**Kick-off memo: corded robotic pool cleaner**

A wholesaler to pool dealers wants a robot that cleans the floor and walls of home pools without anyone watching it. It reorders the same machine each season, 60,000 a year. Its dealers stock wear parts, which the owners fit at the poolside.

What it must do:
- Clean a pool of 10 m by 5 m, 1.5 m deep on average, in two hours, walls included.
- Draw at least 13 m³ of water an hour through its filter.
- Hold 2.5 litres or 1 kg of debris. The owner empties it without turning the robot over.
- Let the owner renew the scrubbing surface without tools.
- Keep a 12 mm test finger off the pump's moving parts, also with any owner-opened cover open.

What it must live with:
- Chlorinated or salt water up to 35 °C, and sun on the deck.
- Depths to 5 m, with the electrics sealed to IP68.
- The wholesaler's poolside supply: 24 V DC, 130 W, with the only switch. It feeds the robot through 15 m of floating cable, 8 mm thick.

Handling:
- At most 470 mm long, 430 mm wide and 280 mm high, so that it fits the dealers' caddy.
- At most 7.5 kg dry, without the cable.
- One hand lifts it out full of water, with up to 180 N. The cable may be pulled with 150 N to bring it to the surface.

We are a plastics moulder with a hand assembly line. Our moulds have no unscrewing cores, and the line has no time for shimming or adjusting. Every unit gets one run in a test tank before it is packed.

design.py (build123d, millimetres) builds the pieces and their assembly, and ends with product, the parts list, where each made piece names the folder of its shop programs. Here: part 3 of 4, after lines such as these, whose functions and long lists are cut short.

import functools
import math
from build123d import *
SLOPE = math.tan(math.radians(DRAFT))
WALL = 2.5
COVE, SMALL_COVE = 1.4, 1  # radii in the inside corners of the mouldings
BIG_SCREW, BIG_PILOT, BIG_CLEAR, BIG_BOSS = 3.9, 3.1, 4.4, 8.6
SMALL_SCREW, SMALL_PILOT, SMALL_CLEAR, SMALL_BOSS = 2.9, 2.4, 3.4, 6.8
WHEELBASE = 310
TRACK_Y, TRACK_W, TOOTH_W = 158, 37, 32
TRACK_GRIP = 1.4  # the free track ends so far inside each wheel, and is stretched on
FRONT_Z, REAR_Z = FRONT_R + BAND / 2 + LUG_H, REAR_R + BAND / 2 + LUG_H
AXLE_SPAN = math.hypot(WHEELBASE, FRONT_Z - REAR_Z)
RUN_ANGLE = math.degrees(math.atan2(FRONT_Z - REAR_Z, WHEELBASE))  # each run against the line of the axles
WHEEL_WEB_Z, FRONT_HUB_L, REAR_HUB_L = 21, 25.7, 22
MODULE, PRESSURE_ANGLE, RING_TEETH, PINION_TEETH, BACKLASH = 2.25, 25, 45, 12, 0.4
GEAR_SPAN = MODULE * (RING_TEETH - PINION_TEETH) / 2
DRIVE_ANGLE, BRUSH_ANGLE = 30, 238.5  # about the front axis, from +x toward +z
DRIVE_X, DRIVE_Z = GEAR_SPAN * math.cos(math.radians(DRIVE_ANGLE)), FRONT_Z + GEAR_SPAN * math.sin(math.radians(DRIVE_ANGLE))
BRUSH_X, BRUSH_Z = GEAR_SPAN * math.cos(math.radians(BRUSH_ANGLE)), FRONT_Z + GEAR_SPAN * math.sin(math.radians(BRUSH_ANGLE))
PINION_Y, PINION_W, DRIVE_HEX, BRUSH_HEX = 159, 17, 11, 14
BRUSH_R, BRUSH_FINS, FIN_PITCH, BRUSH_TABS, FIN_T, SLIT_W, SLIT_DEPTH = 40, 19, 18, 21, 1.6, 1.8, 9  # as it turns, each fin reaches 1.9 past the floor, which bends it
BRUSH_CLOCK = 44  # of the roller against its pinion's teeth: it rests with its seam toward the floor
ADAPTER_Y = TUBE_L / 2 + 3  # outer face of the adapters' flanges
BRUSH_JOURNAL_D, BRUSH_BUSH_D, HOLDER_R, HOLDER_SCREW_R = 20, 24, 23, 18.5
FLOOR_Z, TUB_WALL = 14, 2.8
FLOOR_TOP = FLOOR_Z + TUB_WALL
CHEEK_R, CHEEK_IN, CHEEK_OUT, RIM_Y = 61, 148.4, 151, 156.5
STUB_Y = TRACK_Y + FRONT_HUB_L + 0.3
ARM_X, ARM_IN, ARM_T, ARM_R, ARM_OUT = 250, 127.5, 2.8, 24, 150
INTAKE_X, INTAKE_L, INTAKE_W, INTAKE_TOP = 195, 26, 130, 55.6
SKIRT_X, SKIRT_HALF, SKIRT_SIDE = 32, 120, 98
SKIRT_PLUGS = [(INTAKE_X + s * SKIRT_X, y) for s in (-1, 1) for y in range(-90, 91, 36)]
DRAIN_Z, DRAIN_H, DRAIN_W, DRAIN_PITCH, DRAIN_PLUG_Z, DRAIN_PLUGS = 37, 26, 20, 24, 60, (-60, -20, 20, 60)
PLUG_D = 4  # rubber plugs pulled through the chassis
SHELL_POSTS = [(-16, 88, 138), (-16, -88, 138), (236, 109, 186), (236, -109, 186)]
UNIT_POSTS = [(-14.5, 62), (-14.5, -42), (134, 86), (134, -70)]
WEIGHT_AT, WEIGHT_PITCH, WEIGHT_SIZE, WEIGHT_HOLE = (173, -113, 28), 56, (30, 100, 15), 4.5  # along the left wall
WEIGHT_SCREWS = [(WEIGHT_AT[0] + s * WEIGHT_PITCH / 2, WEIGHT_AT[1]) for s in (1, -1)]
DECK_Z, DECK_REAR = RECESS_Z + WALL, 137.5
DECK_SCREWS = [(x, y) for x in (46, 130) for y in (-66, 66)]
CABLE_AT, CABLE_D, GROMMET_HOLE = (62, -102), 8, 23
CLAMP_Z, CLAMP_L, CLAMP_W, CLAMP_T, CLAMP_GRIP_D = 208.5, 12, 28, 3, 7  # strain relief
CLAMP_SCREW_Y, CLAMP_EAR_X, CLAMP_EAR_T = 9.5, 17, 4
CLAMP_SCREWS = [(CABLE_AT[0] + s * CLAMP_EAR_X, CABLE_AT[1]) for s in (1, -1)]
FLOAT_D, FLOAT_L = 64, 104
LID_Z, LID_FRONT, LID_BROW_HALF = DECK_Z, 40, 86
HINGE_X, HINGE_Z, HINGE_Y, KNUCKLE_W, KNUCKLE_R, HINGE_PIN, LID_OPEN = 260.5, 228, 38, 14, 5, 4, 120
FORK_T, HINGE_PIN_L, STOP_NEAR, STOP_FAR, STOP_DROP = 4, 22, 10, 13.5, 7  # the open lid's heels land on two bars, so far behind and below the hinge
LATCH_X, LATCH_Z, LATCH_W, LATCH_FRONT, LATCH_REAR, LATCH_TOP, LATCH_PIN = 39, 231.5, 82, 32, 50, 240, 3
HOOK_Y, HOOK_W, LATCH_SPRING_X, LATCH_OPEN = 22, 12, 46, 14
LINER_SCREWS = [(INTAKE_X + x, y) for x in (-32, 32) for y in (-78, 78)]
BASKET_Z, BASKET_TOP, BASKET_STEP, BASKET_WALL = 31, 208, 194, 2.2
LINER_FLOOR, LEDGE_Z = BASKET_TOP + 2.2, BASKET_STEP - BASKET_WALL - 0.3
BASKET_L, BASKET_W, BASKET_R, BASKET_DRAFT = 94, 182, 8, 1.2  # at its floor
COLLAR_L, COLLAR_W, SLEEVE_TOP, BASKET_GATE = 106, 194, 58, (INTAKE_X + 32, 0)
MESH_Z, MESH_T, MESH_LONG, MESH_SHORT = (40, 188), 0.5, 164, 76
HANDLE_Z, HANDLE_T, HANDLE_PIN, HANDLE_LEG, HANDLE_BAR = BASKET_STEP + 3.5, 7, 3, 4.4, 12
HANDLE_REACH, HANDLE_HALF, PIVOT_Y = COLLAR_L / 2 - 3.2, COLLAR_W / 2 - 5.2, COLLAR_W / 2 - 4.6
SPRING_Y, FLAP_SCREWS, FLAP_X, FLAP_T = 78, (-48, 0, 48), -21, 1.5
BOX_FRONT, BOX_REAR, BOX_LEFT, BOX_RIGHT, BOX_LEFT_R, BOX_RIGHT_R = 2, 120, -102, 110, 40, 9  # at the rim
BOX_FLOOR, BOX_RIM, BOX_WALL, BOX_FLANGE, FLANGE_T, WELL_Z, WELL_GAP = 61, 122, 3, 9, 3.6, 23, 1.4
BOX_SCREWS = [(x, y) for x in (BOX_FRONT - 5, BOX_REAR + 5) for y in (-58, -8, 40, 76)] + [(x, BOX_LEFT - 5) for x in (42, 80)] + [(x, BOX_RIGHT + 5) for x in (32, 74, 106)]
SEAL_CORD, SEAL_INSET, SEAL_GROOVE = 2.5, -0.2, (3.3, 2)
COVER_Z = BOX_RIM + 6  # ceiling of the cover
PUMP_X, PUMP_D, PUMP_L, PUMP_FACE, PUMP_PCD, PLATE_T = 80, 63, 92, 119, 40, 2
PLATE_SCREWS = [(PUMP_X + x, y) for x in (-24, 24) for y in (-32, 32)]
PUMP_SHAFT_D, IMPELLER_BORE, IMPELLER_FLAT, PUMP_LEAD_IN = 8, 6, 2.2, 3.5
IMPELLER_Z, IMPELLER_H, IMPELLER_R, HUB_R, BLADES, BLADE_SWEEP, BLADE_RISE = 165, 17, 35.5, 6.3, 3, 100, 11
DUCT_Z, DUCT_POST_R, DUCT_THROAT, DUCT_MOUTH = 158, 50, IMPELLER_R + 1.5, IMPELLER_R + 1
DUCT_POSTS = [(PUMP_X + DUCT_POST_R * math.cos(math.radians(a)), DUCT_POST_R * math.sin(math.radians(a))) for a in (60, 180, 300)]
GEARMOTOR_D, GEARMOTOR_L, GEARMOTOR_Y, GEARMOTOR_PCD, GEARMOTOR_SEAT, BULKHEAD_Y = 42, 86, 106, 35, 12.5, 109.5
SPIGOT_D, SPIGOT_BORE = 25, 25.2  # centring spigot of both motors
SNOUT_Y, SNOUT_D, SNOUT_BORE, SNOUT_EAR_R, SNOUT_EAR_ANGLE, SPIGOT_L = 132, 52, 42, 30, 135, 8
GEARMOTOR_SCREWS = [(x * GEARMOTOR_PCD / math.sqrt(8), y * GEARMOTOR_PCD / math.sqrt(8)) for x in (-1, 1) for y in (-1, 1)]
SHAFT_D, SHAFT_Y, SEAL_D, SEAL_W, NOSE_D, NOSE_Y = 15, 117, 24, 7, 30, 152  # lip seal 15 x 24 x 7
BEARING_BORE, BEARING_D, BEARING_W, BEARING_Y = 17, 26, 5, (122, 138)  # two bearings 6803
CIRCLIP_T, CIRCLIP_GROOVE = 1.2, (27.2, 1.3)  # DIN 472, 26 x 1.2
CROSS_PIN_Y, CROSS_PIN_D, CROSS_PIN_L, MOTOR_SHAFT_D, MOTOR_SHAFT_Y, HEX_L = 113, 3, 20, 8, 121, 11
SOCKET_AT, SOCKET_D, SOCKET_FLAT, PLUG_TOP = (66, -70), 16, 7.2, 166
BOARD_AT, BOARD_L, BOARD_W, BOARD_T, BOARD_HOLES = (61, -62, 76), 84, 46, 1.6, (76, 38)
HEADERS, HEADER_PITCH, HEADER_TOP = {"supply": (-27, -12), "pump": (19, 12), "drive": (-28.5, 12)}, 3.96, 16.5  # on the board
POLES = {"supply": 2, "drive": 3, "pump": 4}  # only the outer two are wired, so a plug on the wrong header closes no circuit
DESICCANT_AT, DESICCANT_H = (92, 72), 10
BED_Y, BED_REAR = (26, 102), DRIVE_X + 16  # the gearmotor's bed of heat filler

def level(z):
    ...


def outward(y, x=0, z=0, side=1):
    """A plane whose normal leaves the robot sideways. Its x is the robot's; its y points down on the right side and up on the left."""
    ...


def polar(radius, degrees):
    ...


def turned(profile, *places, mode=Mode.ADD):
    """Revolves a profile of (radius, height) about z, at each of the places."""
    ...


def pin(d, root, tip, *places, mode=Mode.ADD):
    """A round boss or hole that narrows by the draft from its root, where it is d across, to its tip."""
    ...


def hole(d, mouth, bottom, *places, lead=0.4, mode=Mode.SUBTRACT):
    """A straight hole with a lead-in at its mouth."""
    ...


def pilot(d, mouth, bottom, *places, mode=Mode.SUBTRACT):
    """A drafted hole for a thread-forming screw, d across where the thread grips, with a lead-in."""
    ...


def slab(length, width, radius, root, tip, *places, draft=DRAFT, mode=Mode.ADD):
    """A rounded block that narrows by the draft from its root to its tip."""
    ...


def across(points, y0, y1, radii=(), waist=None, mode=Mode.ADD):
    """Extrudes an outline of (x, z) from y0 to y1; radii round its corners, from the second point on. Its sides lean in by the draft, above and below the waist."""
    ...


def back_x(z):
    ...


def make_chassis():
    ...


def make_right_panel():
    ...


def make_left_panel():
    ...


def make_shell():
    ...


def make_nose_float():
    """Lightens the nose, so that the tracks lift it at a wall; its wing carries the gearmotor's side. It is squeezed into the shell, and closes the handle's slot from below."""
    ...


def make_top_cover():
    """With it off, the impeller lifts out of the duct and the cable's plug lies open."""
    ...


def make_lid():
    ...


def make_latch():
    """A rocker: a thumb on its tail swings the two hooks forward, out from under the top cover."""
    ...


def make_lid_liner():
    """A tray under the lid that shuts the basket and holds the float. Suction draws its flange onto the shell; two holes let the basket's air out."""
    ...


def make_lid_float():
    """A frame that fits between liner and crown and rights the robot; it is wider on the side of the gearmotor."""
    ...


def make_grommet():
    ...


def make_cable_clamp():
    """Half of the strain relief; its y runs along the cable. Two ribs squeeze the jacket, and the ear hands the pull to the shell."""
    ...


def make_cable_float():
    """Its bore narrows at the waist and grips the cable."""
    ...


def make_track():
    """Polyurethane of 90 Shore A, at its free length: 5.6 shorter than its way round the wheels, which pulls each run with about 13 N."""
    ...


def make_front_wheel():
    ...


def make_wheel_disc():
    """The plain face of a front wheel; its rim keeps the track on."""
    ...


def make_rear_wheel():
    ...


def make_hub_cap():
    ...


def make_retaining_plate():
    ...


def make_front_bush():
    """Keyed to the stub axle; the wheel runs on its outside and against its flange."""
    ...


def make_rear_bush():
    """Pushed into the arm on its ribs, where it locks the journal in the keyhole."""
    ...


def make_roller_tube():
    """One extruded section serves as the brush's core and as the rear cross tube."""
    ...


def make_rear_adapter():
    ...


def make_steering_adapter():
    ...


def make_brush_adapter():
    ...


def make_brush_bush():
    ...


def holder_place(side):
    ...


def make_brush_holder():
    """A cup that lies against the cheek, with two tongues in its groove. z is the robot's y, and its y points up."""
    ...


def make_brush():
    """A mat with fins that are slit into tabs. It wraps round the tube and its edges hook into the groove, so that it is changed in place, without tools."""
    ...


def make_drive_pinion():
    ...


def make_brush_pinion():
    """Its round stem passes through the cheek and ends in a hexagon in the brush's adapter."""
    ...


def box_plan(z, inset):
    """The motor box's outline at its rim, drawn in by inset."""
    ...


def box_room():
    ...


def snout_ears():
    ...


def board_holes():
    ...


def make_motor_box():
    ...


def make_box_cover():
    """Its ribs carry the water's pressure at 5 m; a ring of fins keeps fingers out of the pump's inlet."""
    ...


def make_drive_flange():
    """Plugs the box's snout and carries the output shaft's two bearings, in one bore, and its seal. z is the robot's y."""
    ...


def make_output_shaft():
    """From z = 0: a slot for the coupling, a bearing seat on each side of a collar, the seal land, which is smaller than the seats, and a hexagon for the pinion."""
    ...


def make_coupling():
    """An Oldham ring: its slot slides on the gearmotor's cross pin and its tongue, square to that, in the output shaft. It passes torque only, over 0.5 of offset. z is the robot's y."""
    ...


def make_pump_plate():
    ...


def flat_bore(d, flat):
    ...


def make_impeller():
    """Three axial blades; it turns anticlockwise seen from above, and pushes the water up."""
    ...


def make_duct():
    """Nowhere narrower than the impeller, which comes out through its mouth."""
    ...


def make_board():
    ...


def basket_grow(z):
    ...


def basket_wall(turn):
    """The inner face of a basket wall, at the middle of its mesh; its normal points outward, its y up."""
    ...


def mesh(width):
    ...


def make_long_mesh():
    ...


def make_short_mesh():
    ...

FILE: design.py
@functools.cache
def make_basket():
    at, floor, step = (INTAKE_X, 0), BASKET_Z + BASKET_WALL, basket_grow(BASKET_STEP)
    screws = [(INTAKE_X + FLAP_X, y) for y in FLAP_SCREWS]
    height = MESH_Z[1] - MESH_Z[0]
    with BuildPart() as windows:
        for turn in (0, 90, 180, 270):
            width, count = (MESH_SHORT, 2) if turn % 180 else (MESH_LONG, 4)
            pitch = (width - 4) / count
            slab(pitch - 4, height / 2 - 6, 2, BASKET_WALL + 1, 0, *(basket_wall(turn) * Pos((k - (count - 1) / 2) * pitch, s * (height / 4 - 1)) for k in range(count) for s in (-1, 1)), draft=4)
            with Locations(basket_wall(turn)):
                add(mesh(width))
    with BuildPart() as part:
        slab(BASKET_L + step, BASKET_W + step, BASKET_R + step / 2, BASKET_STEP, BASKET_Z, at, draft=BASKET_DRAFT)
        slab(COLLAR_L, COLLAR_W, BASKET_R + 4.2, BASKET_TOP, BASKET_STEP - BASKET_WALL, at)
        slab(BASKET_L + step - 2 * BASKET_WALL, BASKET_W + step - 2 * BASKET_WALL, BASKET_R + step / 2 - BASKET_WALL, BASKET_STEP, floor, at, draft=BASKET_DRAFT, mode=Mode.SUBTRACT)
        slab(COLLAR_L - 4, COLLAR_W - 4, BASKET_R + 2.2, BASKET_TOP, BASKET_STEP, at, mode=Mode.SUBTRACT)
        slab(INTAKE_L + 10.6, INTAKE_W + 10.6, 8.2, floor - 1, SLEEVE_TOP, at)  # inlet sleeve over the chassis's throat
        pin(SMALL_BOSS + 0.4, floor - 1, SLEEVE_TOP, *screws)
        slab(INTAKE_L + 5.8, INTAKE_W + 5.8, 5.9, BASKET_Z, INTAKE_TOP + 0.2, at, mode=Mode.SUBTRACT)
        slab(INTAKE_L + 7.8, INTAKE_W + 7.8, 6.9, BASKET_Z, BASKET_Z + 1.2, at, draft=45, mode=Mode.SUBTRACT)  # lead-in
        slab(INTAKE_L + 0.4, INTAKE_W + 0.4, 3.2, INTAKE_TOP, SLEEVE_TOP, at, mode=Mode.SUBTRACT)  # the rim round this opening seats on the throat
        pilot(SMALL_PILOT, SLEEVE_TOP, floor + 1, *screws)
        turned([(3, BASKET_Z + 1), (5, BASKET_Z + 1), (4.9, BASKET_Z - 2), (4.2, BASKET_Z - 3), (3.1, BASKET_Z - 3)], (INTAKE_X, SPRING_Y), (INTAKE_X, -SPRING_Y))
        pin(3.6, BASKET_Z + 1, BASKET_Z - 3, BASKET_GATE)  # stub of the sprue
        slab(12, 3.4, 0, BASKET_STEP - 1, HANDLE_Z + 6, *((INTAKE_X, side * (PIVOT_Y + 1.7)) for side in (-1, 1)))  # pads for the handle's pins
        hole(HANDLE_PIN + 0.25, COLLAR_W / 2, PIVOT_Y - 0.1, *(outward(0, INTAKE_X, HANDLE_Z, side).location for side in (-1, 1)), lead=0.2)
        add(windows.part, mode=Mode.SUBTRACT)
    return part.part


def handle_channel(grow=0.0):
    """The hollow in the underside of the handle's bar."""
    return slab(HANDLE_BAR - 2 * WALL + 2 * grow, 2 * (HANDLE_HALF - 4 + grow), 3.3 + grow, -HANDLE_T / 2, HANDLE_T / 2 - WALL + grow, (HANDLE_REACH - HANDLE_BAR / 2, 0), draft=1, mode=Mode.PRIVATE)[0]


@functools.cache
def make_basket_handle():
    """A bail that folds either way onto the step in the basket's mouth; its pivot is the y axis."""
    reach, half = HANDLE_REACH, HANDLE_HALF
    with BuildPart() as part:
        slab(2 * reach, 2 * half, 10, -HANDLE_T / 2, HANDLE_T / 2)
        slab(2 * (reach - HANDLE_BAR), 2 * (half - HANDLE_LEG), 2.5, HANDLE_T / 2, -HANDLE_T / 2, mode=Mode.SUBTRACT)
        add(handle_channel(), mode=Mode.SUBTRACT)
        with BuildSketch(Plane.XZ):
            with Locations((-reach, 0)):
                Rectangle(2 * reach, 2 * HANDLE_T)
            Circle(HANDLE_T / 2, mode=Mode.SUBTRACT)
        extrude(amount=COLLAR_W, both=True, mode=Mode.SUBTRACT)
        hole(HANDLE_PIN - 0.05, half, half - HANDLE_LEG - 1, *(outward(0, side=side).location for side in (-1, 1)), lead=0.2)
    return part.part


FLAP_L, FLAP_W, FLAP_EDGE, INLET_T = 46, 144, 6, 2
STRIP_T, SPACER_D, SPACER_L, FLAP_HOLE = 2.4, 5.7, 0.85 * INLET_T, 6


@functools.cache
def make_inlet_flap():
    """Its origin lies on the line of its screws."""
    with BuildPart() as part:
        with BuildSketch():
            with Locations((FLAP_L / 2 - FLAP_EDGE, 0)):
                RectangleRounded(FLAP_L, FLAP_W, 5)
            with Locations(*((0, y) for y in FLAP_SCREWS)):
                Circle(FLAP_HOLE / 2, mode=Mode.SUBTRACT)
        extrude(amount=INLET_T)
    return part.part


@functools.cache
def make_flap_strip():
    """Its spacers pass through the flap, so that the screws clamp on solid plastic and squeeze the rubber by 15%."""
    screws = [(0, y) for y in FLAP_SCREWS]
    with BuildPart() as part:
        slab(9, FLAP_W - 8, 3, 0, STRIP_T, draft=3)
        pin(SPACER_D, 0, -SPACER_L, *screws)
        hole(SMALL_CLEAR, STRIP_T, -SPACER_L, *screws, lead=0.2)
    return part.part


def rubber_plug(*places):
    """A stem through the chassis wall, with a barbed head behind it."""
    turned([(0, -0.5), (PLUG_D / 2, -0.5), (PLUG_D / 2, TUB_WALL), (PLUG_D / 2 + 0.7, TUB_WALL), (PLUG_D / 2 + 0.7, TUB_WALL + 0.6), (1.2, TUB_WALL + 3), (0, TUB_WALL + 3)], *places)

@functools.cache
def make_skirt():
    """Slit lips round the intake; z = 0 is the chassis's underside."""
    lip = FLOOR_Z - 3
    with BuildPart() as part:
        with BuildSketch():
            with Locations((-SKIRT_X, 0), (SKIRT_X, 0)):
                Rectangle(11, 2 * SKIRT_HALF)
            with Locations((0, -SKIRT_SIDE), (0, SKIRT_SIDE)):
                Rectangle(2 * SKIRT_X, 8)
        extrude(amount=-FLAP_T)
        with BuildSketch():
            with Locations((-SKIRT_X - 4.7, 0), (SKIRT_X + 4.7, 0)), GridLocations(0, SKIRT_HALF / 5, 1, 10):
                Rectangle(FIN_T, SKIRT_HALF / 5 - 1.6)
            with Locations((0, -SKIRT_SIDE), (0, SKIRT_SIDE)), GridLocations(SKIRT_X + 3, 0, 2, 1):
                Rectangle(SKIRT_X + 1.4, FIN_T)
        extrude(amount=-lip)
        rubber_plug(*((x - INTAKE_X, y) for x, y in SKIRT_PLUGS))
    return part.part


@functools.cache
def make_drain_flap():
    """Hangs outside the drain windows: suction holds it shut, and it opens when the robot is lifted. Its origin lies between its plugs."""
    with BuildPart() as part:
        with BuildSketch():
            with Locations((0, -18)):
                RectangleRounded(6 * DRAIN_PITCH + 6, 48, 4)
        extrude(amount=-FLAP_T)
        rubber_plug(*((y, 0) for y in DRAIN_PLUGS))
    return part.part


@functools.cache
def make_trim_weight():
    """Balances the gearmotor and the lift of the cable's float: under water the robot stands on both tracks, with its weight so far back that they lift its nose at a wall."""
    with BuildPart() as part:
        Box(*WEIGHT_SIZE, align=(Align.CENTER, Align.CENTER, Align.MIN))
        with Locations((0, WEIGHT_PITCH / 2, WEIGHT_SIZE[2]), (0, -WEIGHT_PITCH / 2, WEIGHT_SIZE[2])):
            Hole(WEIGHT_HOLE / 2)
    return part.part


def sleeve(outer, inner, length):
    with BuildPart() as part:
        with BuildSketch():
            Circle(outer / 2)
            Circle(inner / 2, mode=Mode.SUBTRACT)
        extrude(amount=length)
    return part.part


# Springs: wire, outer diameter, active coils, free length, fitted length
BASKET_SPRING = (1.0, 12.4, 4, 21, BASKET_Z - FLOOR_TOP)  # its end coil springs open over the boss on the floor
LATCH_SPRING = (0.6, 5.6, 9, 19, LATCH_TOP - LID_Z - 2 * WALL)


def make_basket_spring():
    wire, outer, _, _, fitted = BASKET_SPRING
    return sleeve(outer, outer - 2 * wire, fitted)


def make_latch_spring():
    wire, outer, _, _, fitted = LATCH_SPRING
    return sleeve(outer, outer - 2 * wire, fitted)


# ---------------------------------------------------------------- bought parts

@functools.cache
def screw(d, length, head, height, tip):
    """A pan head screw with a cross recess."""
    with BuildPart() as part:
        turned([(0, -length), (d / 2 - tip / 2, -length), (d / 2, tip - length), (d / 2, 0), (head / 2, 0), (head / 2, 0.5 * height), (0.33 * head, height), (0, height)])
        with BuildSketch(level(height)):
            Rectangle(0.55 * head, 0.13 * head)
            Rectangle(0.13 * head, 0.55 * head)
        extrude(amount=-0.55 * height, mode=Mode.SUBTRACT)
    return part.part


def dowel(d, length):
    with BuildPart() as part:
        Cylinder(d / 2, length, align=(Align.CENTER, Align.CENTER, Align.MIN))
        chamfer(part.edges().filter_by(GeomType.CIRCLE), d / 10)
    return part.part


def knurled_pin(d, length, start, end):
    """A pin for plastics, knurled from start to end."""
    with BuildPart() as part:
        add(dowel(d, length))
        with Locations((0, 0, (start + end) / 2)), PolarLocations(d / 2, 12):
            Box(0.24, 0.16, end - start, mode=Mode.SUBTRACT)
    return part.part


def o_ring(bore, cord):
    with BuildPart() as part:
        Torus((bore + cord) / 2, cord / 2)
    return part.part


def make_box_seal():
    path = box_plan(BOX_RIM - SEAL_GROOVE[1] + SEAL_CORD / 2, SEAL_INSET).face().outer_wire()
    with BuildPart() as part:
        with BuildSketch(Plane(origin=path @ 0, z_dir=path % 0)):
            Circle(SEAL_CORD / 2)
        sweep(path=path)
    return part.part


def lip_seal(shaft, bore, width):
    """Sizes to DIN 3760: its rubber case is 0.3 larger than the bore. The open side faces the water, and grease fills the room between the lips."""
    with BuildPart() as part:
        r, outer = shaft / 2, bore + 0.3
        turned([(r, 1), (r + 0.6, 0), (outer / 2 - 0.4, 0), (outer / 2, 0.4), (outer / 2, width), (outer / 2 - 1.4, width), (outer / 2 - 1.4, 1.8), (r + 1.9, 1.8), (r + 1.9, width - 1), (r + 0.6, width - 1), (r, width - 2), (r + 0.6, 2.4)])
    return part.part


def make_circlip():
    with BuildPart() as part:
        with BuildSketch():
            Circle(CIRCLIP_GROOVE[0] / 2)
            Circle(BEARING_D / 2 - 2.2, mode=Mode.SUBTRACT)
            Rectangle(BEARING_D, 6, align=(Align.MIN, Align.CENTER), mode=Mode.SUBTRACT)
        extrude(amount=CIRCLIP_T)
    return part.part


def make_drive_filler():
    """Leads the gearmotor's 16 W into the wetted floor of the box: its can stays within 40 K of the water."""
    with BuildPart() as part:
        add(box_room())
        across([(BOX_FRONT, BOX_FLOOR), (BED_REAR, BOX_FLOOR), (BED_REAR, DRIVE_Z - 2), (BOX_FRONT, DRIVE_Z - 2)], *BED_Y, mode=Mode.INTERSECT)
        turned(gearmotor_can(), outward(GEARMOTOR_Y, DRIVE_X, DRIVE_Z).location, mode=Mode.SUBTRACT)
    return part.part


def make_pump_filler():
    """Fills the well round the pump motor and leads its 22 W into the wetted wall: its can stays within 25 K of the water. It also steadies the motor's tail. z is the motor's."""
    with BuildPart() as part:
        pin(PUMP_D + 2 * WELL_GAP - 4 * SLOPE, BOX_FLOOR + BOX_WALL - 1 - PUMP_FACE, WELL_Z + BOX_WALL - PUMP_FACE)
        fillet(part.faces().sort_by(Axis.Z)[0].edges(), COVE)
        turned(pump_can(), mode=Mode.SUBTRACT)
    return part.part


def gearmotor_can():
    r = GEARMOTOR_D / 2
    return [(0, -GEARMOTOR_L), (8, -GEARMOTOR_L), (8, 3 - GEARMOTOR_L), (r - 1.5, 3 - GEARMOTOR_L), (r - 0.4, 4 - GEARMOTOR_L), (r - 0.4, -34), (r, -34), (r, 0), (SPIGOT_D / 2, 0), (SPIGOT_D / 2, 2), (0, 2)]


def make_gearmotor():
    """Case of the gearmotor; its mounting face is z = 0."""
    with BuildPart() as part:
        turned(gearmotor_can())
        with Locations((3, -13, 2 - GEARMOTOR_L), (-3, -13, 2 - GEARMOTOR_L)):  # terminals
            Box(2.8, 2.8, 4)
        hole(MOTOR_SHAFT_D + 0.06, 2, -14, lead=0.1)
        hole(3, 0, -7, *GEARMOTOR_SCREWS, lead=0.1)
    return part.part


def make_gearmotor_shaft():
    end = MOTOR_SHAFT_Y - GEARMOTOR_Y
    with BuildPart() as part:
        turned([(0, -13.9), (MOTOR_SHAFT_D / 2, -13.9), (MOTOR_SHAFT_D / 2, end - 0.5), (MOTOR_SHAFT_D / 2 - 0.5, end), (0, end)])
        with Locations((0, 0, CROSS_PIN_Y - GEARMOTOR_Y)):
            Cylinder(CROSS_PIN_D / 2 - 0.01, 10, rotation=(0, 90, 0), mode=Mode.SUBTRACT)  # tight on the cross pin
    return part.part


def pump_can():
    r = PUMP_D / 2
    return [(0, -PUMP_L), (14, -PUMP_L), (14, 3 - PUMP_L), (r - 1, 3 - PUMP_L), (r, 4 - PUMP_L), (r, -1), (r - 1, 0), (SPIGOT_D / 2, 0), (SPIGOT_D / 2, 3), (0, 3)]


def make_pump_motor():
    """Can, magnets and end shields of a brushed motor with two 608 bearings; its mounting face is z = 0."""
    r, shaft = PUMP_D / 2, PUMP_SHAFT_D / 2 + 0.03
    with BuildPart() as part:
        turned(pump_can())
        with Locations((3, -r - 1, -12), (-3, -r - 1, -12)):  # terminals
            Box(2.8, 4, 2.8)
        turned([(0, 2 - PUMP_L), (shaft, 2 - PUMP_L), (shaft, 11 - PUMP_L), (20, 11 - PUMP_L), (20, -11), (shaft, -11), (shaft, 3), (0, 3)], mode=Mode.SUBTRACT)
        hole(4, 0, -9, *(polar(PUMP_PCD / 2, 90 * k) for k in range(4)), lead=0.1)
    return part.part


def make_pump_rotor():
    """A cone of 16 degrees leads the seal onto the polished shaft; the impeller seats on the shaft's end."""
    r, shoulder = PUMP_SHAFT_D / 2, IMPELLER_Z - PUMP_FACE
    end = shoulder + IMPELLER_H - 3
    with BuildPart() as part:
        turned([(0, 2.1 - PUMP_L), (r, 2.1 - PUMP_L), (r, 11.1 - PUMP_L), (10, 11.1 - PUMP_L), (10, 25 - PUMP_L), (19.4, 27 - PUMP_L), (19.4, -16), (7, -13), (7, -11.1), (r, -11.1),
                (r, shoulder - PUMP_LEAD_IN), (IMPELLER_BORE / 2, shoulder), (0, shoulder)])
        extrude(level(shoulder) * flat_bore(IMPELLER_BORE, IMPELLER_FLAT), end - shoulder)
        hole(3, end, end - 8, lead=0.1)
    return part.part


def make_socket():
    """A sealed two-pole panel socket; z = 0 is the panel's face."""
    with BuildPart() as part:
        turned([(0, -15), (SOCKET_D / 2 - 1, -15), (SOCKET_D / 2 - 1, -11), (SOCKET_D / 2, -11), (SOCKET_D / 2, 0), (8.4, 0), (8.4, 1.6), (11.1, 1.6), (11.1, 0), (12.5, 0), (12.5, 4), (9, 4), (9, 15), (6.5, 15), (6.5, 6), (0, 6)])
        with Locations((0, 2.5, -17), (0, -2.5, -17)):  # solder tags
            Box(2.8, 2, 6)
        with Locations((SOCKET_FLAT + 0.5, 0, -5.5)):  # flat against turning
            Box(1, 8, 11, mode=Mode.SUBTRACT)
        with Locations((6, 0, 10.5)):  # key
            Box(2, 2, 9)
    return part.part


def make_socket_nut():
    with BuildPart() as part:
        with BuildSketch():
            RegularPolygon(11, 6, major_radius=False)
            Circle(SOCKET_D / 2, mode=Mode.SUBTRACT)
        extrude(amount=-5)
    return part.part


def make_cable_plug():
    top = PLUG_TOP - COVER_Z - BOX_WALL
    with BuildPart() as part:
        turned([(0, 6), (6, 6), (6.4, 6.4), (6.4, 15), (9, 15), (9, 5), (11, 5), (11, 20), (9, 21), (9, 28), (5.5, top), (CABLE_D / 2, top), (CABLE_D / 2, top - 3), (0, top - 3)])
        with Locations((5.9, 0, 10.5)):  # keyway
            Box(2.2, 2.3, 9, mode=Mode.SUBTRACT)
        with PolarLocations(11.3, 12), Locations((0, 0, 12.5)):  # grip of the retaining nut
            Box(1.6, 2, 13, mode=Mode.SUBTRACT)
    return part.part


def make_header(poles):
    span = (poles - 1) * HEADER_PITCH
    with BuildPart() as part:
        Box(span + 3.9, 8.5, 3.2, align=(Align.CENTER, Align.CENTER, Align.MIN))
        with Locations((0, 3.6, 0)):
            Box(span + 1.4, 1.3, 9, align=(Align.CENTER, Align.CENTER, Align.MIN))
        with Locations((0, 4.4, 8.2)):  # catch
            Box(span, 0.6, 1.6)
        with Locations((0, 0, -3.2)), GridLocations(HEADER_PITCH, 0, poles, 1):
            Box(1.1, 1.1, 13.2, align=(Align.CENTER, Align.CENTER, Align.MIN))
    return part.part


def make_lead_plug(poles):
    with BuildPart() as part:
        with BuildSketch(Plane.YZ):
            Polygon((-3.6, 3.2), (2.9, 3.2), (2.9, 10.5), (4.75, 10.5), (4.75, 7.35), (4.3, 7.35), (4.3, 6.6), (5, 5.6), (5.8, 5.6), (5.8, 12), (2.9, 12), (2.9, HEADER_TOP), (-3.6, HEADER_TOP), align=None)
        extrude(amount=((poles - 1) * HEADER_PITCH + 3.9) / 2, both=True)
        with Locations((0, 0, 3)), GridLocations(HEADER_PITCH, 0, poles, 1):
            Box(1.1, 1.1, 7.2, align=(Align.CENTER, Align.CENTER, Align.MIN), mode=Mode.SUBTRACT)
    return part.part


def make_desiccant():
    with BuildPart() as part:
        Box(29.8, 43.8, DESICCANT_H, align=(Align.CENTER, Align.CENTER, Align.MIN))
        fillet(part.edges().filter_by(Axis.Z), 5)
        fillet(part.faces().sort_by(Axis.Z)[-1].edges(), 3)
    return part.part


# ---------------------------------------------------------------- places

SIDES = (1, -1)  # copy 1 is on the right, copy 2 on the left


def axle(side, along=0.0):
    """The frame of the running gear: z outward from the track's inner edge, x along the line of the axles."""
    return Plane(origin=(0, side * TRACK_Y, FRONT_Z), x_dir=(WHEELBASE, 0, REAR_Z - FRONT_Z), z_dir=(0, side, 0)).location * Pos(along, 0, 0)


def pinion_axis(angle):
    """The frame of a pinion in mesh with the right wheel's ring; its z is the robot's y."""
    turn = -angle - RUN_ANGLE
    return axle(1) * Pos(*polar(GEAR_SPAN, turn), -TRACK_Y) * Rot(0, 0, turn * (1 - RING_TEETH / PINION_TEETH))


def up(z):
    return Pos(0, 0, z)


def names(piece, *numbers):
    return [f"{piece}-{n}" for n in (range(1, numbers[0] + 1) if len(numbers) == 1 else numbers)]


def put(copies, way, travel=40):
    return {"put": [copies] if isinstance(copies, str) else copies, "from": way, "travel": travel}


def group(name, *steps):
    return {"group": name, "steps": list(steps)}


def stood(x, y, z):
    """A point or direction of the robot's own frame, as the robot stands."""
    return [-y, x, z]


STAND, FLIP = Rot(0, 0, 90), Rot(180, 0, 0)
UP, DOWN, RIGHT, LEFT, AHEAD, BEHIND = stood(0, 0, 1), stood(0, 0, -1), stood(0, 1, 0), stood(0, -1, 0), stood(-1, 0, 0), stood(1, 0, 0)
CABLE_WAY = Vector(-0.96, 0, 0.28)
FLOAT_AT = Vector(-205, CABLE_AT[1], 332)

if __name__ == "__main__":
    big_screw, small_screw, short_screw = screw(BIG_SCREW, 16, 7.4, 3.2, 3.1), screw(SMALL_SCREW, 13, 5.5, 2.4, 2.3), screw(SMALL_SCREW, 9.5, 5.5, 2.4, 2.3)
    m3_screw, m4_screw = screw(3, 8, 5.6, 2.4, 0.4), screw(4, 10, 8, 3.1, 0.5)
    hinge_pin, latch_pin, handle_pin = knurled_pin(HINGE_PIN, HINGE_PIN_L, HINGE_PIN_L - FORK_T + 0.3, HINGE_PIN_L), knurled_pin(LATCH_PIN, 8, 0, 4), knurled_pin(HANDLE_PIN, 10, 0, 4.8)
    long_screw, basket_spring = screw(BIG_SCREW, 25, 7.4, 3.2, 3.1), make_basket_spring()
    drive, brush, snout = pinion_axis(DRIVE_ANGLE), pinion_axis(BRUSH_ANGLE), outward(0, DRIVE_X, DRIVE_Z).location
    roller = brush * Rot(0, 0, BRUSH_CLOCK)
    brush_ends = [roller, roller * Rot(0, 180, 0)]
    outer_ring, inner_ring = sleeve(BEARING_D, 20, BEARING_W), sleeve(19.9, BEARING_BORE, BEARING_W)
    holders = [holder_place(side) for side in SIDES]
    pump, board, socket = Pos(PUMP_X, 0, PUMP_FACE), Pos(*BOARD_AT), Pos(*SOCKET_AT, COVER_Z + BOX_WALL)
    header = {name: board * Pos(*at, BOARD_T) for name, at in HEADERS.items()}
    flap = Pos(INTAKE_X + FLAP_X, 0, SLEEVE_TOP)
    clamp = [Plane(origin=(*CABLE_AT, CLAMP_Z), x_dir=(0, side, 0), z_dir=(side, 0, 0)).location for side in SIDES]
    drain = Plane(origin=(back_x(DRAIN_PLUG_Z), 0, DRAIN_PLUG_Z), x_dir=(0, -1, 0), z_dir=(-1, 0, SLOPE)).location

    assembly = Compound(children=[
        STAND * make_chassis(),  # Chassis-1
        STAND * make_shell(),  # Shell-1
        STAND * make_nose_float(),  # Nose float-1
        *[STAND * Pos(*at) * up(-3) * FLIP * big_screw for at in SHELL_POSTS],  # Shell screw
        *[STAND * half * make_cable_clamp() for half in clamp],  # Cable clamp
        *[STAND * half * Pos(-CLAMP_SCREW_Y, 0, CLAMP_T) * small_screw for half in clamp],  # Clamp screw
        *[STAND * Pos(*at, CLAMP_Z + CLAMP_EAR_T / 2 - 0.08) * small_screw for at in CLAMP_SCREWS],  # Anchor screw
        STAND * make_top_cover(),  # Top cover-1
        *[STAND * Pos(*at, DECK_Z) * small_screw for at in DECK_SCREWS],  # Top cover screw
        STAND * Pos(*CABLE_AT, DECK_Z) * make_grommet(),  # Grommet-1
        STAND * Plane(origin=FLOAT_AT, z_dir=CABLE_WAY).location * make_cable_float(),  # Cable float-1
        STAND * make_right_panel(),  # Right side panel-1
        STAND * make_left_panel(),  # Left side panel-1
        STAND * Pos(INTAKE_X, 0, FLOOR_Z) * make_skirt(),  # Intake skirt-1
        STAND * drain * make_drain_flap(),  # Drain flap-1
        STAND * Pos(*WEIGHT_AT) * Rot(0, 0, 90) * make_trim_weight(),  # Trim weight-1
        *[STAND * Pos(*at, WEIGHT_AT[2] + WEIGHT_SIZE[2]) * long_screw for at in WEIGHT_SCREWS],  # Weight screw

        STAND * make_lid(),  # Lid-1
        *[STAND * outward(HINGE_Y - HINGE_PIN_L / 2, HINGE_X, HINGE_Z, side).location * hinge_pin for side in SIDES],  # Hinge pin
        STAND * make_lid_liner(),  # Lid liner-1
        STAND * Pos(INTAKE_X, 0, LINER_FLOOR) * make_lid_float(),  # Lid float-1
        *[STAND * Pos(*at, BASKET_TOP + 0.2) * FLIP * small_screw for at in LINER_SCREWS],  # Liner screw
        STAND * make_latch(),  # Latch-1
        *[STAND * outward(LATCH_W / 2 - 8.2, LATCH_X, LATCH_Z, side).location * latch_pin for side in SIDES],  # Latch pin
        STAND * Pos(LATCH_SPRING_X, 0, LID_Z + WALL) * make_latch_spring(),  # Latch spring-1

        STAND * make_basket(),  # Basket-1
        *[STAND * basket_wall(turn) * make_long_mesh() for turn in (0, 180)],  # Long mesh
        *[STAND * basket_wall(turn) * make_short_mesh() for turn in (90, 270)],  # Short mesh
        STAND * Pos(INTAKE_X, 0, HANDLE_Z) * make_basket_handle(),  # Basket handle-1
        *[STAND * outward(COLLAR_W / 2 - 10.2, INTAKE_X, HANDLE_Z, side).location * handle_pin for side in SIDES],  # Handle pin
        STAND * flap * make_inlet_flap(),  # Inlet flap-1
        STAND * flap * up(SPACER_L) * make_flap_strip(),  # Flap strip-1
        *[STAND * flap * Pos(0, y, SPACER_L + STRIP_T) * small_screw for y in FLAP_SCREWS],  # Flap screw
        *[STAND * Pos(INTAKE_X, side * SPRING_Y, FLOOR_TOP) * basket_spring for side in SIDES],  # Basket spring

        *[STAND * axle(side, TRACK_GRIP) * make_track() for side in SIDES],  # Track
        *[STAND * axle(side) * make_front_wheel() for side in SIDES],  # Front wheel
        *[STAND * axle(side) * make_wheel_disc() for side in SIDES],  # Wheel disc
        *[STAND * outward(TRACK_Y, 0, FRONT_Z, side).location * make_front_bush() for side in SIDES],  # Front bush
        *[STAND * axle(side, AXLE_SPAN) * make_rear_wheel() for side in SIDES],  # Rear wheel
        *[STAND * axle(side, AXLE_SPAN) * make_hub_cap() for side in SIDES],  # Hub cap
        *[STAND * axle(side, AXLE_SPAN) * make_rear_bush() for side in SIDES],  # Rear bush
        STAND * axle(1, AXLE_SPAN) * up(-TRACK_Y) * make_rear_adapter(),  # Rear adapter-1
        STAND * axle(-1, AXLE_SPAN) * up(-TRACK_Y) * make_steering_adapter(),  # Steering adapter-1
        *[STAND * axle(side, along) * up(z) * make_retaining_plate() for along, z in ((0, STUB_Y - TRACK_Y), (AXLE_SPAN, REAR_HUB_L)) for side in SIDES],  # Retaining plate
        *[STAND * axle(side, along) * up(z + WALL) * big_screw for along, z in ((0, STUB_Y - TRACK_Y), (AXLE_SPAN, REAR_HUB_L)) for side in SIDES],  # Wheel screw
        *[STAND * place * make_roller_tube() for place in (roller, axle(1, AXLE_SPAN) * up(-TRACK_Y))],  # Roller tube

        STAND * roller * make_brush(),  # Brush-1
        *[STAND * end * make_brush_adapter() for end in brush_ends],  # Brush adapter
        *[STAND * place * make_brush_bush() for place in holders],  # Brush bush
        *[STAND * place * make_brush_holder() for place in holders],  # Brush holder
        *[STAND * place * Pos(s * HOLDER_SCREW_R, 0, CHEEK_OUT) * big_screw for place in holders for s in SIDES],  # Holder screw
        STAND * brush * up(PINION_Y) * make_brush_pinion(),  # Brush pinion-1
        STAND * brush * up(ADAPTER_Y + 4 + WALL) * big_screw,  # Brush screw-1

        STAND * make_motor_box(),  # Motor box-1
        *[STAND * Pos(*at, BOX_RIM) * big_screw for at in UNIT_POSTS],  # Unit screw
        STAND * make_box_seal(),  # Box seal-1
        STAND * make_box_cover(),  # Box cover-1
        *[STAND * Pos(*at, BOX_RIM + BOX_WALL) * small_screw for at in BOX_SCREWS],  # Box screw
        STAND * Pos(*DESICCANT_AT, BOX_FLOOR + BOX_WALL) * make_desiccant(),  # Desiccant-1
        STAND * board * make_board(),  # Control board-1
        *[STAND * board * Pos(*at, BOARD_T) * short_screw for at in board_holes()],  # Board screw
        STAND * header["supply"] * make_header(POLES["supply"]),  # Header-1
        STAND * header["supply"] * make_lead_plug(POLES["supply"]),  # Lead plug-1
        STAND * header["drive"] * make_header(POLES["drive"]),  # Drive header-1
        STAND * header["drive"] * make_lead_plug(POLES["drive"]),  # Drive lead plug-1
        STAND * header["pump"] * make_header(POLES["pump"]),  # Pump header-1
        STAND * header["pump"] * make_lead_plug(POLES["pump"]),  # Pump lead plug-1
        STAND * socket * make_socket(),  # Socket-1
        STAND * socket * up(0.6) * o_ring(17, 2),  # Socket seal-1
        STAND * socket * up(-BOX_WALL) * make_socket_nut(),  # Socket nut-1
        STAND * socket * make_cable_plug(),  # Cable plug-1

        STAND * snout * up(GEARMOTOR_Y) * make_gearmotor(),  # Gearmotor-1
        STAND * drive * up(GEARMOTOR_Y) * make_gearmotor_shaft(),  # Gearmotor shaft-1
        *[STAND * snout * Pos(*at, BULKHEAD_Y) * m3_screw for at in GEARMOTOR_SCREWS],  # Gearmotor screw
        STAND * make_drive_filler(),  # Drive heat filler-1
        STAND * drive * Pos(-CROSS_PIN_L / 2, 0, CROSS_PIN_Y) * Rot(0, 90, 0) * dowel(CROSS_PIN_D, CROSS_PIN_L),  # Cross pin-1
        STAND * drive * make_coupling(),  # Coupling-1
        STAND * drive * up(SHAFT_Y) * make_output_shaft(),  # Output shaft-1
        STAND * snout * make_drive_flange(),  # Drive flange-1
        STAND * snout * up(SNOUT_Y - 1.7) * o_ring(41, 2.5),  # Flange seal-1
        *[STAND * snout * Pos(*at, SNOUT_Y + BOX_WALL) * small_screw for at in snout_ears()],  # Flange screw
        *[STAND * snout * up(y) * outer_ring for y in BEARING_Y],  # Bearing outer ring
        *[STAND * drive * up(y) * inner_ring for y in BEARING_Y],  # Bearing inner ring
        STAND * snout * up(BEARING_Y[0] - CIRCLIP_GROOVE[1]) * make_circlip(),  # Circlip-1
        STAND * snout * up(NOSE_Y - SEAL_W) * lip_seal(SHAFT_D, SEAL_D, SEAL_W),  # Drive seal-1
        STAND * drive * up(PINION_Y) * make_drive_pinion(),  # Drive pinion-1
        STAND * drive * up(PINION_Y + HEX_L + WALL) * m4_screw,  # Pinion screw-1

        STAND * pump * make_pump_motor(),  # Pump motor-1
        STAND * pump * make_pump_rotor(),  # Pump rotor-1
        STAND * pump * make_pump_filler(),  # Pump heat filler-1
        STAND * pump * make_pump_plate(),  # Pump plate-1
        *[STAND * pump * Pos(*polar(PUMP_PCD / 2, 90 * k), PLATE_T) * m4_screw for k in range(4)],  # Pump screw
        *[STAND * Pos(*at, PUMP_FACE) * FLIP * short_screw for at in PLATE_SCREWS],  # Plate screw
        STAND * Pos(PUMP_X, 0, COVER_Z + 5) * lip_seal(PUMP_SHAFT_D, 19, 7),  # Pump seal-1
        STAND * Pos(PUMP_X, 0, IMPELLER_Z) * make_impeller(),  # Impeller-1
        STAND * Pos(PUMP_X, 0, IMPELLER_Z + IMPELLER_H) * m3_screw,  # Impeller screw-1
        STAND * Pos(PUMP_X, 0, DUCT_Z) * make_duct(),  # Duct-1
        *[STAND * Pos(*at, DUCT_Z + WALL) * short_screw for at in DUCT_POSTS],  # Duct screw
    ])

    DARK, WHITE, ORANGE, PALE, BLACK, NATURAL = "#333a46 plastic", "#f2f4f8 plastic", "#e8602c plastic", "#dcdeea plastic", "black plastic", "#f0eee4 plastic"
    made = lambda folder, material, finish, **more: {"folder": folder, "material": material, "finish": finish, **more}
    stainless = lambda name: {"bought": name, "material": "stainless steel 316", "finish": "stainless steel"}
    rubber = lambda name, **more: {"bought": name, "material": "rubber NBR", "finish": "black rubber", **more}
    thread = lambda male, d, pitch, x, y, z0, z1: {"male": male, "d": d, "pitch": pitch, "from": [x, y, z0], "to": [x, y, z1]}
    gearmotor = "brushed DC gear motor 42 mm, 24 V 30 W, 35:1, 96 rpm, 1.5 N m rated, 4.5 N m peak, ball-bearing output, with thermal protector 105 C"
    pump_motor = "brushed permanent-magnet motor 63 mm, 24 V 80 W, 2800 rpm, 0.27 N m rated, 0.8 N m peak, with thermal protector 105 C"
    shaft_end = IMPELLER_Z + IMPELLER_H - 3 - PUMP_FACE
    hinge = lambda name, on, moves, at, axis=RIGHT, **more: {"name": name, "type": "hinge", "on": on, "moves": moves, "at": stood(*at), "axis": axis, **more}
    headers, lead_plugs = ["Header-1", "Drive header-1", "Pump header-1"], ["Lead plug-1", "Drive lead plug-1", "Pump lead plug-1"]
    plug_at = lambda name, pole: [BOARD_AT[0] + HEADERS[name][0] + pole * (POLES[name] - 1) * HEADER_PITCH / 2, BOARD_AT[1] + HEADERS[name][1], BOARD_AT[2] + BOARD_T + HEADER_TOP]
    through = lambda *way: [["frame", stood(*at), heading] for at, heading in way]
    lead = lambda name, pole, *way: {"d": 2, "finish": "red plastic" if pole < 0 else "black plastic", "through": through((plug_at(name, pole), UP), *way)}

    product = {
        "name": "Robotic pool cleaner",
        "yearly": 60000,
        "pieces": {
            "Chassis": made("chassis", "ASA", DARK),
            "Shell": made("shell", "ASA", WHITE),
            "Top cover": made("top_cover", "ASA", ORANGE),
            "Grommet": made("grommet", "rubber EPDM", "black rubber"),
            "Cable clamp": made("cable_clamp", "PP-GF30", BLACK),
            # All floats are closed-cell polyethylene, which takes up no water
            "Cable float": made("cable_float", "foam", "#1560c0 plastic"),
            "Nose float": made("nose_float", "foam", DARK),
            "Right side panel": made("right_panel", "ASA", DARK),
            "Left side panel": made("left_panel", "ASA", DARK),
            "Intake skirt": made("skirt", "rubber EPDM", "black rubber"),
            "Drain flap": made("drain_flap", "rubber EPDM", "black rubber"),
            "Trim weight": made("trim_weight", "stainless steel 316", "stainless steel"),
            "Lid": made("lid", "ASA", ORANGE),
            "Lid liner": made("lid_liner", "ASA", ORANGE),
            "Lid float": made("lid_float", "foam", WHITE),
            "Latch": made("latch", "ASA", "#dc4a2c plastic"),
            "Latch spring": made("latch_spring", "stainless steel 316", "stainless steel"),
            "Basket": made("basket", "PP", PALE),
            # The meshes are woven polyester, open to water
            "Long mesh": made("long_mesh", "fabric", "#e4e6e6 fabric"),
            "Short mesh": made("short_mesh", "fabric", "#e4e6e6 fabric"),
            "Basket handle": made("basket_handle", "PP-GF30", PALE),
            "Inlet flap": made("inlet_flap", "rubber EPDM", "black rubber"),
            "Flap strip": made("flap_strip", "PP", PALE),
            "Basket spring": made("basket_spring", "stainless steel 316", "stainless steel"),
            "Track": made("track", "TPU", "#c8cbd6 rubber"),
            "Front wheel": made("front_wheel", "PP", PALE),
            "Wheel disc": made("wheel_disc", "ASA", PALE),
            "Front bush": made("front_bush", "acetal (POM)", NATURAL),
            "Rear wheel": made("rear_wheel", "PP", PALE),
            "Hub cap": made("hub_cap", "PP", PALE),
            "Rear bush": made("rear_bush", "acetal (POM)", NATURAL),
            "Rear adapter": made("rear_adapter", "PP", DARK),
            "Steering adapter": made("steering_adapter", "PP", DARK),
            "Retaining plate": made("retaining_plate", "acetal (POM)", NATURAL),
            "Roller tube": made("roller_tube", "PVC", DARK),
            "Brush": made("brush", "TPE", "#b8bcc4 rubber"),
            "Brush adapter": made("brush_adapter", "PP", "#9aa2ac plastic"),
            "Brush bush": made("brush_bush", "acetal (POM)", NATURAL),
            "Brush holder": made("brush_holder", "ASA", DARK),
            "Brush pinion": made("brush_pinion", "acetal (POM)", NATURAL),
            "Drive pinion": made("drive_pinion", "acetal (POM)", NATURAL),
            "Motor box": made("motor_box", "PP-GF30", BLACK),
            "Box cover": made("box_cover", "PP-GF30", BLACK),
            "Drive flange": made("drive_flange", "PP-GF30", BLACK),
            "Output shaft": made("output_shaft", "stainless steel 316", "stainless steel"),
            "Coupling": made("coupling", "acetal (POM)", NATURAL),
            "Pump plate": made("pump_plate", "galvanised steel DX51D", "zinc steel"),
            "Impeller": made("impeller", "PP-GF30", "#e8dcb0 plastic"),
            "Duct": made("duct", "ASA", BLACK),
            "Control board": made("control_board", "FR4", "green"),
            "Gearmotor": {"bought": gearmotor, "material": "steel", "finish": "zinc steel", "grams": 605, "threads": [thread(False, 3, 0.5, *at, 0, -7) for at in GEARMOTOR_SCREWS]},
            "Gearmotor shaft": {"bought": gearmotor, "material": "steel", "finish": "steel", "grams": 13},
            "Pump motor": {"bought": pump_motor, "material": "steel", "finish": "black paint", "grams": 760, "threads": [thread(False, 4, 0.7, *polar(PUMP_PCD / 2, 90 * k), 0, -9) for k in range(4)]},
            "Pump rotor": {"bought": pump_motor, "material": "stainless steel 316", "finish": "stainless steel", "grams": 440, "threads": [thread(False, 3, 0.5, 0, 0, shaft_end, shaft_end - 8)]},

            "Drive heat filler": {"bought": "heat-conducting silicone potting paste, 1.5 W/m K, dose of 16 ml", "material": "silicone", "finish": "grey rubber", "grams": 32},
            "Pump heat filler": {"bought": "heat-conducting silicone potting paste, 1.5 W/m K, dose of 20 ml", "material": "silicone", "finish": "grey rubber", "grams": 40},
            "Bearing outer ring": {"bought": "BEARING 6803"},
            "Bearing inner ring": {"bought": "BEARING 6803"},
            "Circlip": {"bought": "retaining ring for bores DIN 472 26 x 1.2", "material": "stainless spring steel 301", "finish": "stainless steel", "grams": 2, "flexible": True},
            "Drive seal": rubber("twin-lip shaft seal 15 x 24 x 7 NBR for 1 bar, stainless spring", grams=3),
            "Pump seal": rubber("twin-lip shaft seal 8 x 19 x 7 NBR for 1 bar, stainless spring", grams=2),
            "Box seal": rubber("O-ring 195 x 2.5 NBR", grams=4),
            "Flange seal": rubber("ORING 41x2.5"),
            "Socket seal": rubber("ORING 17x2"),
            "Socket": {"bought": "panel socket IP68, 2 poles, keyed, 50 V 10 A", "material": "PA6", "finish": BLACK, "grams": 10, "threads": [thread(True, SOCKET_D, 1.5, 0, 0, 0, -11), thread(True, 18, 1.5, 0, 0, 4, 15)]},
            "Socket nut": {"bought": "lock nut M16 x 1.5, polyamide, 22 across flats", "material": "PA6", "finish": BLACK, "grams": 1, "threads": [thread(False, SOCKET_D, 1.5, 0, 0, 0, -5)]},
            "Cable plug": {"bought": "cable plug IP68 with retaining nut, 2 poles, 50 V 10 A, moulded onto 15 m of floating cable", "material": "PA6", "finish": BLACK, "grams": 16, "threads": [thread(False, 18, 1.5, 0, 0, 5, 15)]},
            "Header": {"bought": "header JST B2P-VH, 2 poles, 10 A", "material": "PA6", "finish": NATURAL, "grams": 1},
            "Lead plug": {"bought": "keyed plug JST VHR-2N with crimp contacts, 10 A", "material": "PA6", "finish": NATURAL, "grams": 1},
            "Drive header": {"bought": "header JST B3P-VH, 3 poles, 10 A", "material": "PA6", "finish": NATURAL, "grams": 1.5},
            "Drive lead plug": {"bought": "keyed plug JST VHR-3N with two crimp contacts, 10 A", "material": "PA6", "finish": NATURAL, "grams": 1.3},
            "Pump header": {"bought": "header JST B4P-VH, 4 poles, 10 A", "material": "PA6", "finish": NATURAL, "grams": 2},
            "Pump lead plug": {"bought": "keyed plug JST VHR-4N with two crimp contacts, 10 A", "material": "PA6", "finish": NATURAL, "grams": 1.6},
            "Desiccant": {"bought": "silica gel pouch 10 g", "material": "paper", "finish": "#c8a070 paper", "grams": 10},
            **{name: stainless("TAPPING 3.9x16") for name in ("Shell screw", "Wheel screw", "Holder screw", "Brush screw", "Unit screw")},
            "Weight screw": stainless("TAPPING 3.9x25"),
            **{name: stainless("TAPPING 2.9x13") for name in ("Top cover screw", "Liner screw", "Box screw", "Flange screw", "Flap screw", "Clamp screw", "Anchor screw")},
            **{name: stainless("TAPPING 2.9x9.5") for name in ("Board screw", "Plate screw", "Duct screw")},
            # The M3 and M4 screws carry a locking patch, since they turn or shake
            **{name: stainless("ISO7045 M3x8") for name in ("Gearmotor screw", "Impeller screw")},
            **{name: stainless("ISO7045 M4x10") for name in ("Pump screw", "Pinion screw")},
            "Latch pin": stainless("knurled pin 3 x 8, A4, 3.2 over the knurl"),
            "Handle pin": stainless("knurled pin 3 x 10, A4, 3.2 over the knurl"),
            "Hinge pin": stainless("knurled pin 4 x 22, A4, 4.15 over the knurl"),
            "Cross pin": stainless("ISO2338 3x20"),
        },
        "bodies": {
            "frame": ["Chassis-1"],
            "drive shaft": ["Gearmotor shaft-1", "Cross pin-1", "Coupling-1", "Output shaft-1", *names("Bearing inner ring", 2), "Drive pinion-1", "Pinion screw-1"],
            "right front wheel": ["Front wheel-1", "Wheel disc-1"],
            "left front wheel": ["Front wheel-2", "Wheel disc-2"],
            "rear axle": ["Roller tube-2", "Rear adapter-1", "Rear wheel-1", "Hub cap-1", "Retaining plate-3", "Wheel screw-3"],
            "left rear wheel": ["Steering adapter-1", "Rear wheel-2", "Hub cap-2", "Retaining plate-4", "Wheel screw-4"],
            "brush roller": ["Roller tube-1", "Brush-1", *names("Brush adapter", 2), "Brush pinion-1", "Brush screw-1"],
            "pump shaft": ["Pump rotor-1", "Impeller-1", "Impeller screw-1"],
            "lid": ["Lid-1", "Lid liner-1", "Lid float-1", *names("Liner screw", 4), *names("Latch pin", 2), "Latch spring-1"],
            "latch": ["Latch-1"],
            "basket": ["Basket-1", *names("Long mesh", 2), *names("Short mesh", 2), "Inlet flap-1", "Flap strip-1", *names("Flap screw", 3)],
            "handle": ["Basket handle-1", *names("Handle pin", 2)],
        },
        "joins": [
            *[[copy, "Chassis-1", "snap"] for copy in ("Right side panel-1", "Left side panel-1", "Intake skirt-1", "Drain flap-1")],
            # The press of the bushes only keeps them from turning: their flanges are shut in by wheel and adapter.
            *[[copy, "Chassis-1", "press"] for copy in names("Rear bush", 2) + names("Basket spring", 2)],
            *[[copy, "Shell-1", "press"] for copy in names("Hinge pin", 2)],
            *[[copy, "Lid-1", "press"] for copy in names("Latch pin", 2)],
            *[[copy, "Basket handle-1", "press"] for copy in names("Handle pin", 2)],
            *[[copy, "Basket-1", "overmould"] for copy in names("Long mesh", 2) + names("Short mesh", 2)],
            *[[f"Wheel disc-{n}", f"Front wheel-{n}", "snap"] for n in (1, 2)],
            *[[f"Hub cap-{n}", f"Rear wheel-{n}", "snap"] for n in (1, 2)],
            *[[f"Brush bush-{n}", f"Brush holder-{n}", "press"] for n in (1, 2)],
            *[[copy, "Control board-1", "solder"] for copy in headers],
            *[[plug, copy, "snap"] for plug, copy in zip(lead_plugs, headers)],
            ["Grommet-1", "Top cover-1", "snap"],
            ["Brush-1", "Roller tube-1", "snap"],  # its hooked edges carry the torque, and the adapters' flanges shut it in
            ["Nose float-1", "Shell-1", "press"],
            ["Cross pin-1", "Gearmotor shaft-1", "press"],
            *[[copy, "Drive flange-1", "press"] for copy in names("Bearing outer ring", 2)],
            *[[copy, "Output shaft-1", "press"] for copy in names("Bearing inner ring", 2)],
            ["Circlip-1", "Drive flange-1", "snap"],
            ["Drive heat filler-1", "Gearmotor-1", "glue"],
            ["Drive seal-1", "Drive flange-1", "press"],
            ["Pump seal-1", "Box cover-1", "press"],
            ["Desiccant-1", "Motor box-1", "rests"],
        ],
        "joints": [
            hinge("drive", "frame", "drive shaft", [DRIVE_X, BEARING_Y[1], DRIVE_Z], LEFT),
            hinge("right front", "frame", "right front wheel", [0, TRACK_Y + 13, FRONT_Z], LEFT),
            hinge("rear", "frame", "rear axle", [WHEELBASE, 0, REAR_Z], LEFT),
            hinge("left rear", "frame", "left rear wheel", [WHEELBASE, -ARM_OUT, REAR_Z], LEFT),
            hinge("left front", "frame", "left front wheel", [0, -TRACK_Y - 13, FRONT_Z], LEFT),
            hinge("brush", "frame", "brush roller", [BRUSH_X, 0, BRUSH_Z], LEFT),
            hinge("impeller", "frame", "pump shaft", [PUMP_X, 0, PUMP_FACE], UP),
            hinge("lid", "frame", "lid", [HINGE_X, 0, HINGE_Z], range=[0, LID_OPEN], after={"latch": LATCH_OPEN}, holds_by=["Latch-1", "Top cover-1"]),
            hinge("latch", "lid", "latch", [LATCH_X, 0, LATCH_Z], range=[0, LATCH_OPEN]),
            {"name": "basket", "type": "slide", "on": "frame", "moves": "basket", "at": stood(INTAKE_X, 0, BASKET_TOP), "axis": UP, "range": [0, 200], "comes_out": True, "holds_by": "hand", "after": {"latch": LATCH_OPEN, "lid": LID_OPEN}},
            hinge("handle", "basket", "handle", [INTAKE_X, 0, HANDLE_Z], LEFT, range=[0, 180], holds_by="hand", after={"latch": LATCH_OPEN, "lid": LID_OPEN}),
        ],
        "stops": [
            {"joint": "lid", "at": LID_OPEN, "between": ["Lid-1", "Shell-1"]},
            {"joint": "lid", "at": 0, "between": ["Lid-1", "Top cover-1"]},
            {"joint": "latch", "at": 0, "between": ["Latch-1", "Lid-1"]},
            {"joint": "latch", "at": LATCH_OPEN, "between": ["Latch-1", "Lid-1"]},
        ],
        "couples": [
            {"follows": "right front", "drive": "drive", "ratio": PINION_TEETH / RING_TEETH, "between": ["Front wheel-1", "Drive pinion-1"]},
            {"follows": "brush", "drive": "right front", "ratio": RING_TEETH / PINION_TEETH, "between": ["Brush pinion-1", "Front wheel-1"]},
            {"follows": "rear", "drive": "right front", "between": ["Rear wheel-1", "Front wheel-1"], "belt": "Track-1"},
            {"follows": "left front", "drive": "left rear", "between": ["Front wheel-2", "Rear wheel-2"], "belt": "Track-2"},
        ],
        "followers": [{"joint": "left rear", "between": ["Steering adapter-1", "Roller tube-2"], "pushed": True}],
        # The tracks run on the floor, and these wheels run inside them
        "rolls": {"along": AHEAD, "wheels": [["right front", "Front wheel-1"], ["left front", "Front wheel-2"]], "driven_by": "right front"},
        "limbs": [
            {"name": "inlet flap", "of": "Inlet flap-1", "box": [[FLAP_EDGE, -FLAP_W, -1], [FLAP_L, FLAP_W, 3]], "at": stood(INTAKE_X + FLAP_X + FLAP_EDGE, 0, SLEEVE_TOP + INLET_T), "axis": LEFT, "range": [0, 60]},
        ],
        "springs": [
            {"copy": "Latch spring-1", "from": ["lid", stood(LATCH_SPRING_X, 0, LID_Z + WALL)], "to": ["latch", stood(LATCH_SPRING_X, 0, LATCH_TOP - WALL)]},
        ],
        # The ratings are the motors' own; the board limits their currents, as listed below.
        "drives": [
            {"joint": "drive", "by": ["Gearmotor-1", "Gearmotor shaft-1"], "rated": 1.5, "peak": 4.5, "speed": 576, "brake": False},
            {"joint": "impeller", "by": ["Pump motor-1", "Pump rotor-1"], "rated": 0.27, "peak": 0.8, "speed": 16800, "brake": False},
        ],
        # The only payload is the debris in the basket.
        "tools": [{"on": "Basket-1", "at": stood(INTAKE_X, 0, BASKET_Z + 30), "payload_kg": 1}],
        # Supply rail: 24 V DC, 5.4 A at most, to which the board holds both motors together by slowing the pump; from the poolside unit, whose one button switches it and so stops both motors;
        #   blue floating cable > Cable plug > Socket > supply lead > Header > 8 A fuse and surge diode.
        # Logic rail: 3.3 V, 15 mA, from the board's regulator: microcontroller, which also reads the box's temperature, and tilt sensor, both on the board.
        # Pump motor: 4.2 A rated, soft-started and held to what the gearmotor leaves of the 5.4 A by a low-side transistor with a shunt and its amplifier; Pump header > pump lead. It idles while the robot turns or lifts its nose onto a wall.
        # Gearmotor: 1.3 A, behind a 2 A slow fuse, held to 3.3 A by a reversing bridge with a shunt that senses walls and stalls; Drive header > drive lead. No brake or encoder.
        # Each motor has a thermal protector in series with its brushes, which cuts it off without the board.
        "cables": [
            {"d": CABLE_D, "finish": "#1565c8 rubber", "through": through(
                ([*SOCKET_AT, PLUG_TOP - 3], UP), ([*SOCKET_AT, PLUG_TOP], UP),
                ([94, -76, 194], stood(0.98, -0.2, 0)), ([122, -86, 166], stood(0, -0.2, -0.98)), ([92, -97, 138], stood(-0.98, -0.2, 0)), ([*CABLE_AT, 168], UP),  # a loop of slack
                ([*CABLE_AT, CLAMP_Z - CLAMP_L / 2 + 1], UP), ([*CABLE_AT, DECK_Z + 4], UP),
                ([44, CABLE_AT[1], 251], stood(-0.87, 0, 0.5)), ([-33, CABLE_AT[1], 284], stood(*CABLE_WAY)),
                *((FLOAT_AT + CABLE_WAY * s, stood(*CABLE_WAY)) for s in (-FLOAT_L / 2, FLOAT_L / 2, FLOAT_L)))},
            # Socket and pump motor hang on the cover: their leads lie in loops, so that it lifts clear before they are unplugged.
            *[lead("supply", pole, ([52, -88, 115 - 1.2 * pole], BEHIND), ([88, -88, 115 - 1.2 * pole], BEHIND), ([99, -79, 115 - 1.2 * pole], RIGHT),
                   ([86, SOCKET_AT[1] + 2.5 * pole, COVER_Z - 15], AHEAD), ([SOCKET_AT[0] + 1.4, SOCKET_AT[1] + 2.5 * pole, COVER_Z - 15], AHEAD)) for pole in SIDES],
            *[lead("pump", pole, *(([x, y, 104 + 1.2 * pole], heading) for x, y, heading in ((66, -52, AHEAD), (52, -64, LEFT), (66, -76, BEHIND), (92, -76, BEHIND), (106, -62, RIGHT), (94, -48, AHEAD))),
                   ([PUMP_X + 3 * pole, -PUMP_D / 2 - 3, PUMP_FACE - 12], RIGHT)) for pole in SIDES],
            *[lead("drive", pole, ([DRIVE_X + 3 * pole, -30, 109], RIGHT), ([DRIVE_X + 3 * pole, GEARMOTOR_Y - GEARMOTOR_L, DRIVE_Z + 13], RIGHT)) for pole in SIDES],
        ],
        "order": [
            group("motor unit",
                  {"put": ["Motor box-1"]},
                  group("gearmotor", {"put": ["Gearmotor-1", "Gearmotor shaft-1"]}, put("Cross pin-1", stood(*drive.x_axis.direction), 20)),
                  {"put": ["@gearmotor"], "path": [stood(0, -26, 0), stood(0, 0, 80)]},
                  put(names("Gearmotor screw", 4), RIGHT),
                  {"put": ["Drive heat filler-1"], "in_place": "poured"}, put("Coupling-1", RIGHT),
                  # Each bearing is pressed onto the shaft by its inner ring, and both seals go on last, over their cones.
                  group("flange", {"put": ["Drive flange-1"]},
                        group("shaft", {"put": ["Output shaft-1"]}, *(put([f"Bearing outer ring-{n}", f"Bearing inner ring-{n}"], way) for n, way in ((1, LEFT), (2, RIGHT)))),
                        put("@shaft", LEFT, 60), put("Circlip-1", LEFT), put("Drive seal-1", RIGHT), put("Flange seal-1", LEFT)),
                  put("@flange", RIGHT), put(names("Flange screw", 2), RIGHT),
                  group("board", {"put": ["Control board-1"]}, put(headers, UP)),
                  put("@board", UP, 70), put(names("Board screw", 4), UP, 70), put(lead_plugs, UP, 60), put("Desiccant-1", UP, 70), put("Box seal-1", UP),
                  {"put": ["Pump heat filler-1"], "in_place": "poured"},
                  group("cover", {"put": ["Box cover-1"]},
                        group("socket", {"put": ["Socket-1"]}, put("Socket seal-1", DOWN)), put("@socket", UP), put("Socket nut-1", DOWN),
                        group("pump", {"put": ["Pump motor-1", "Pump rotor-1"]}, put("Pump plate-1", UP, 70), put(names("Pump screw", 4), UP)),
                        put("@pump", DOWN, 70), put(names("Plate screw", 4), DOWN, 110), put("Pump seal-1", UP, 60)),
                  put("@cover", UP, 110), put(names("Box screw", len(BOX_SCREWS)), UP),
                  put("Duct-1", UP), put(names("Duct screw", 3), UP, 70)),
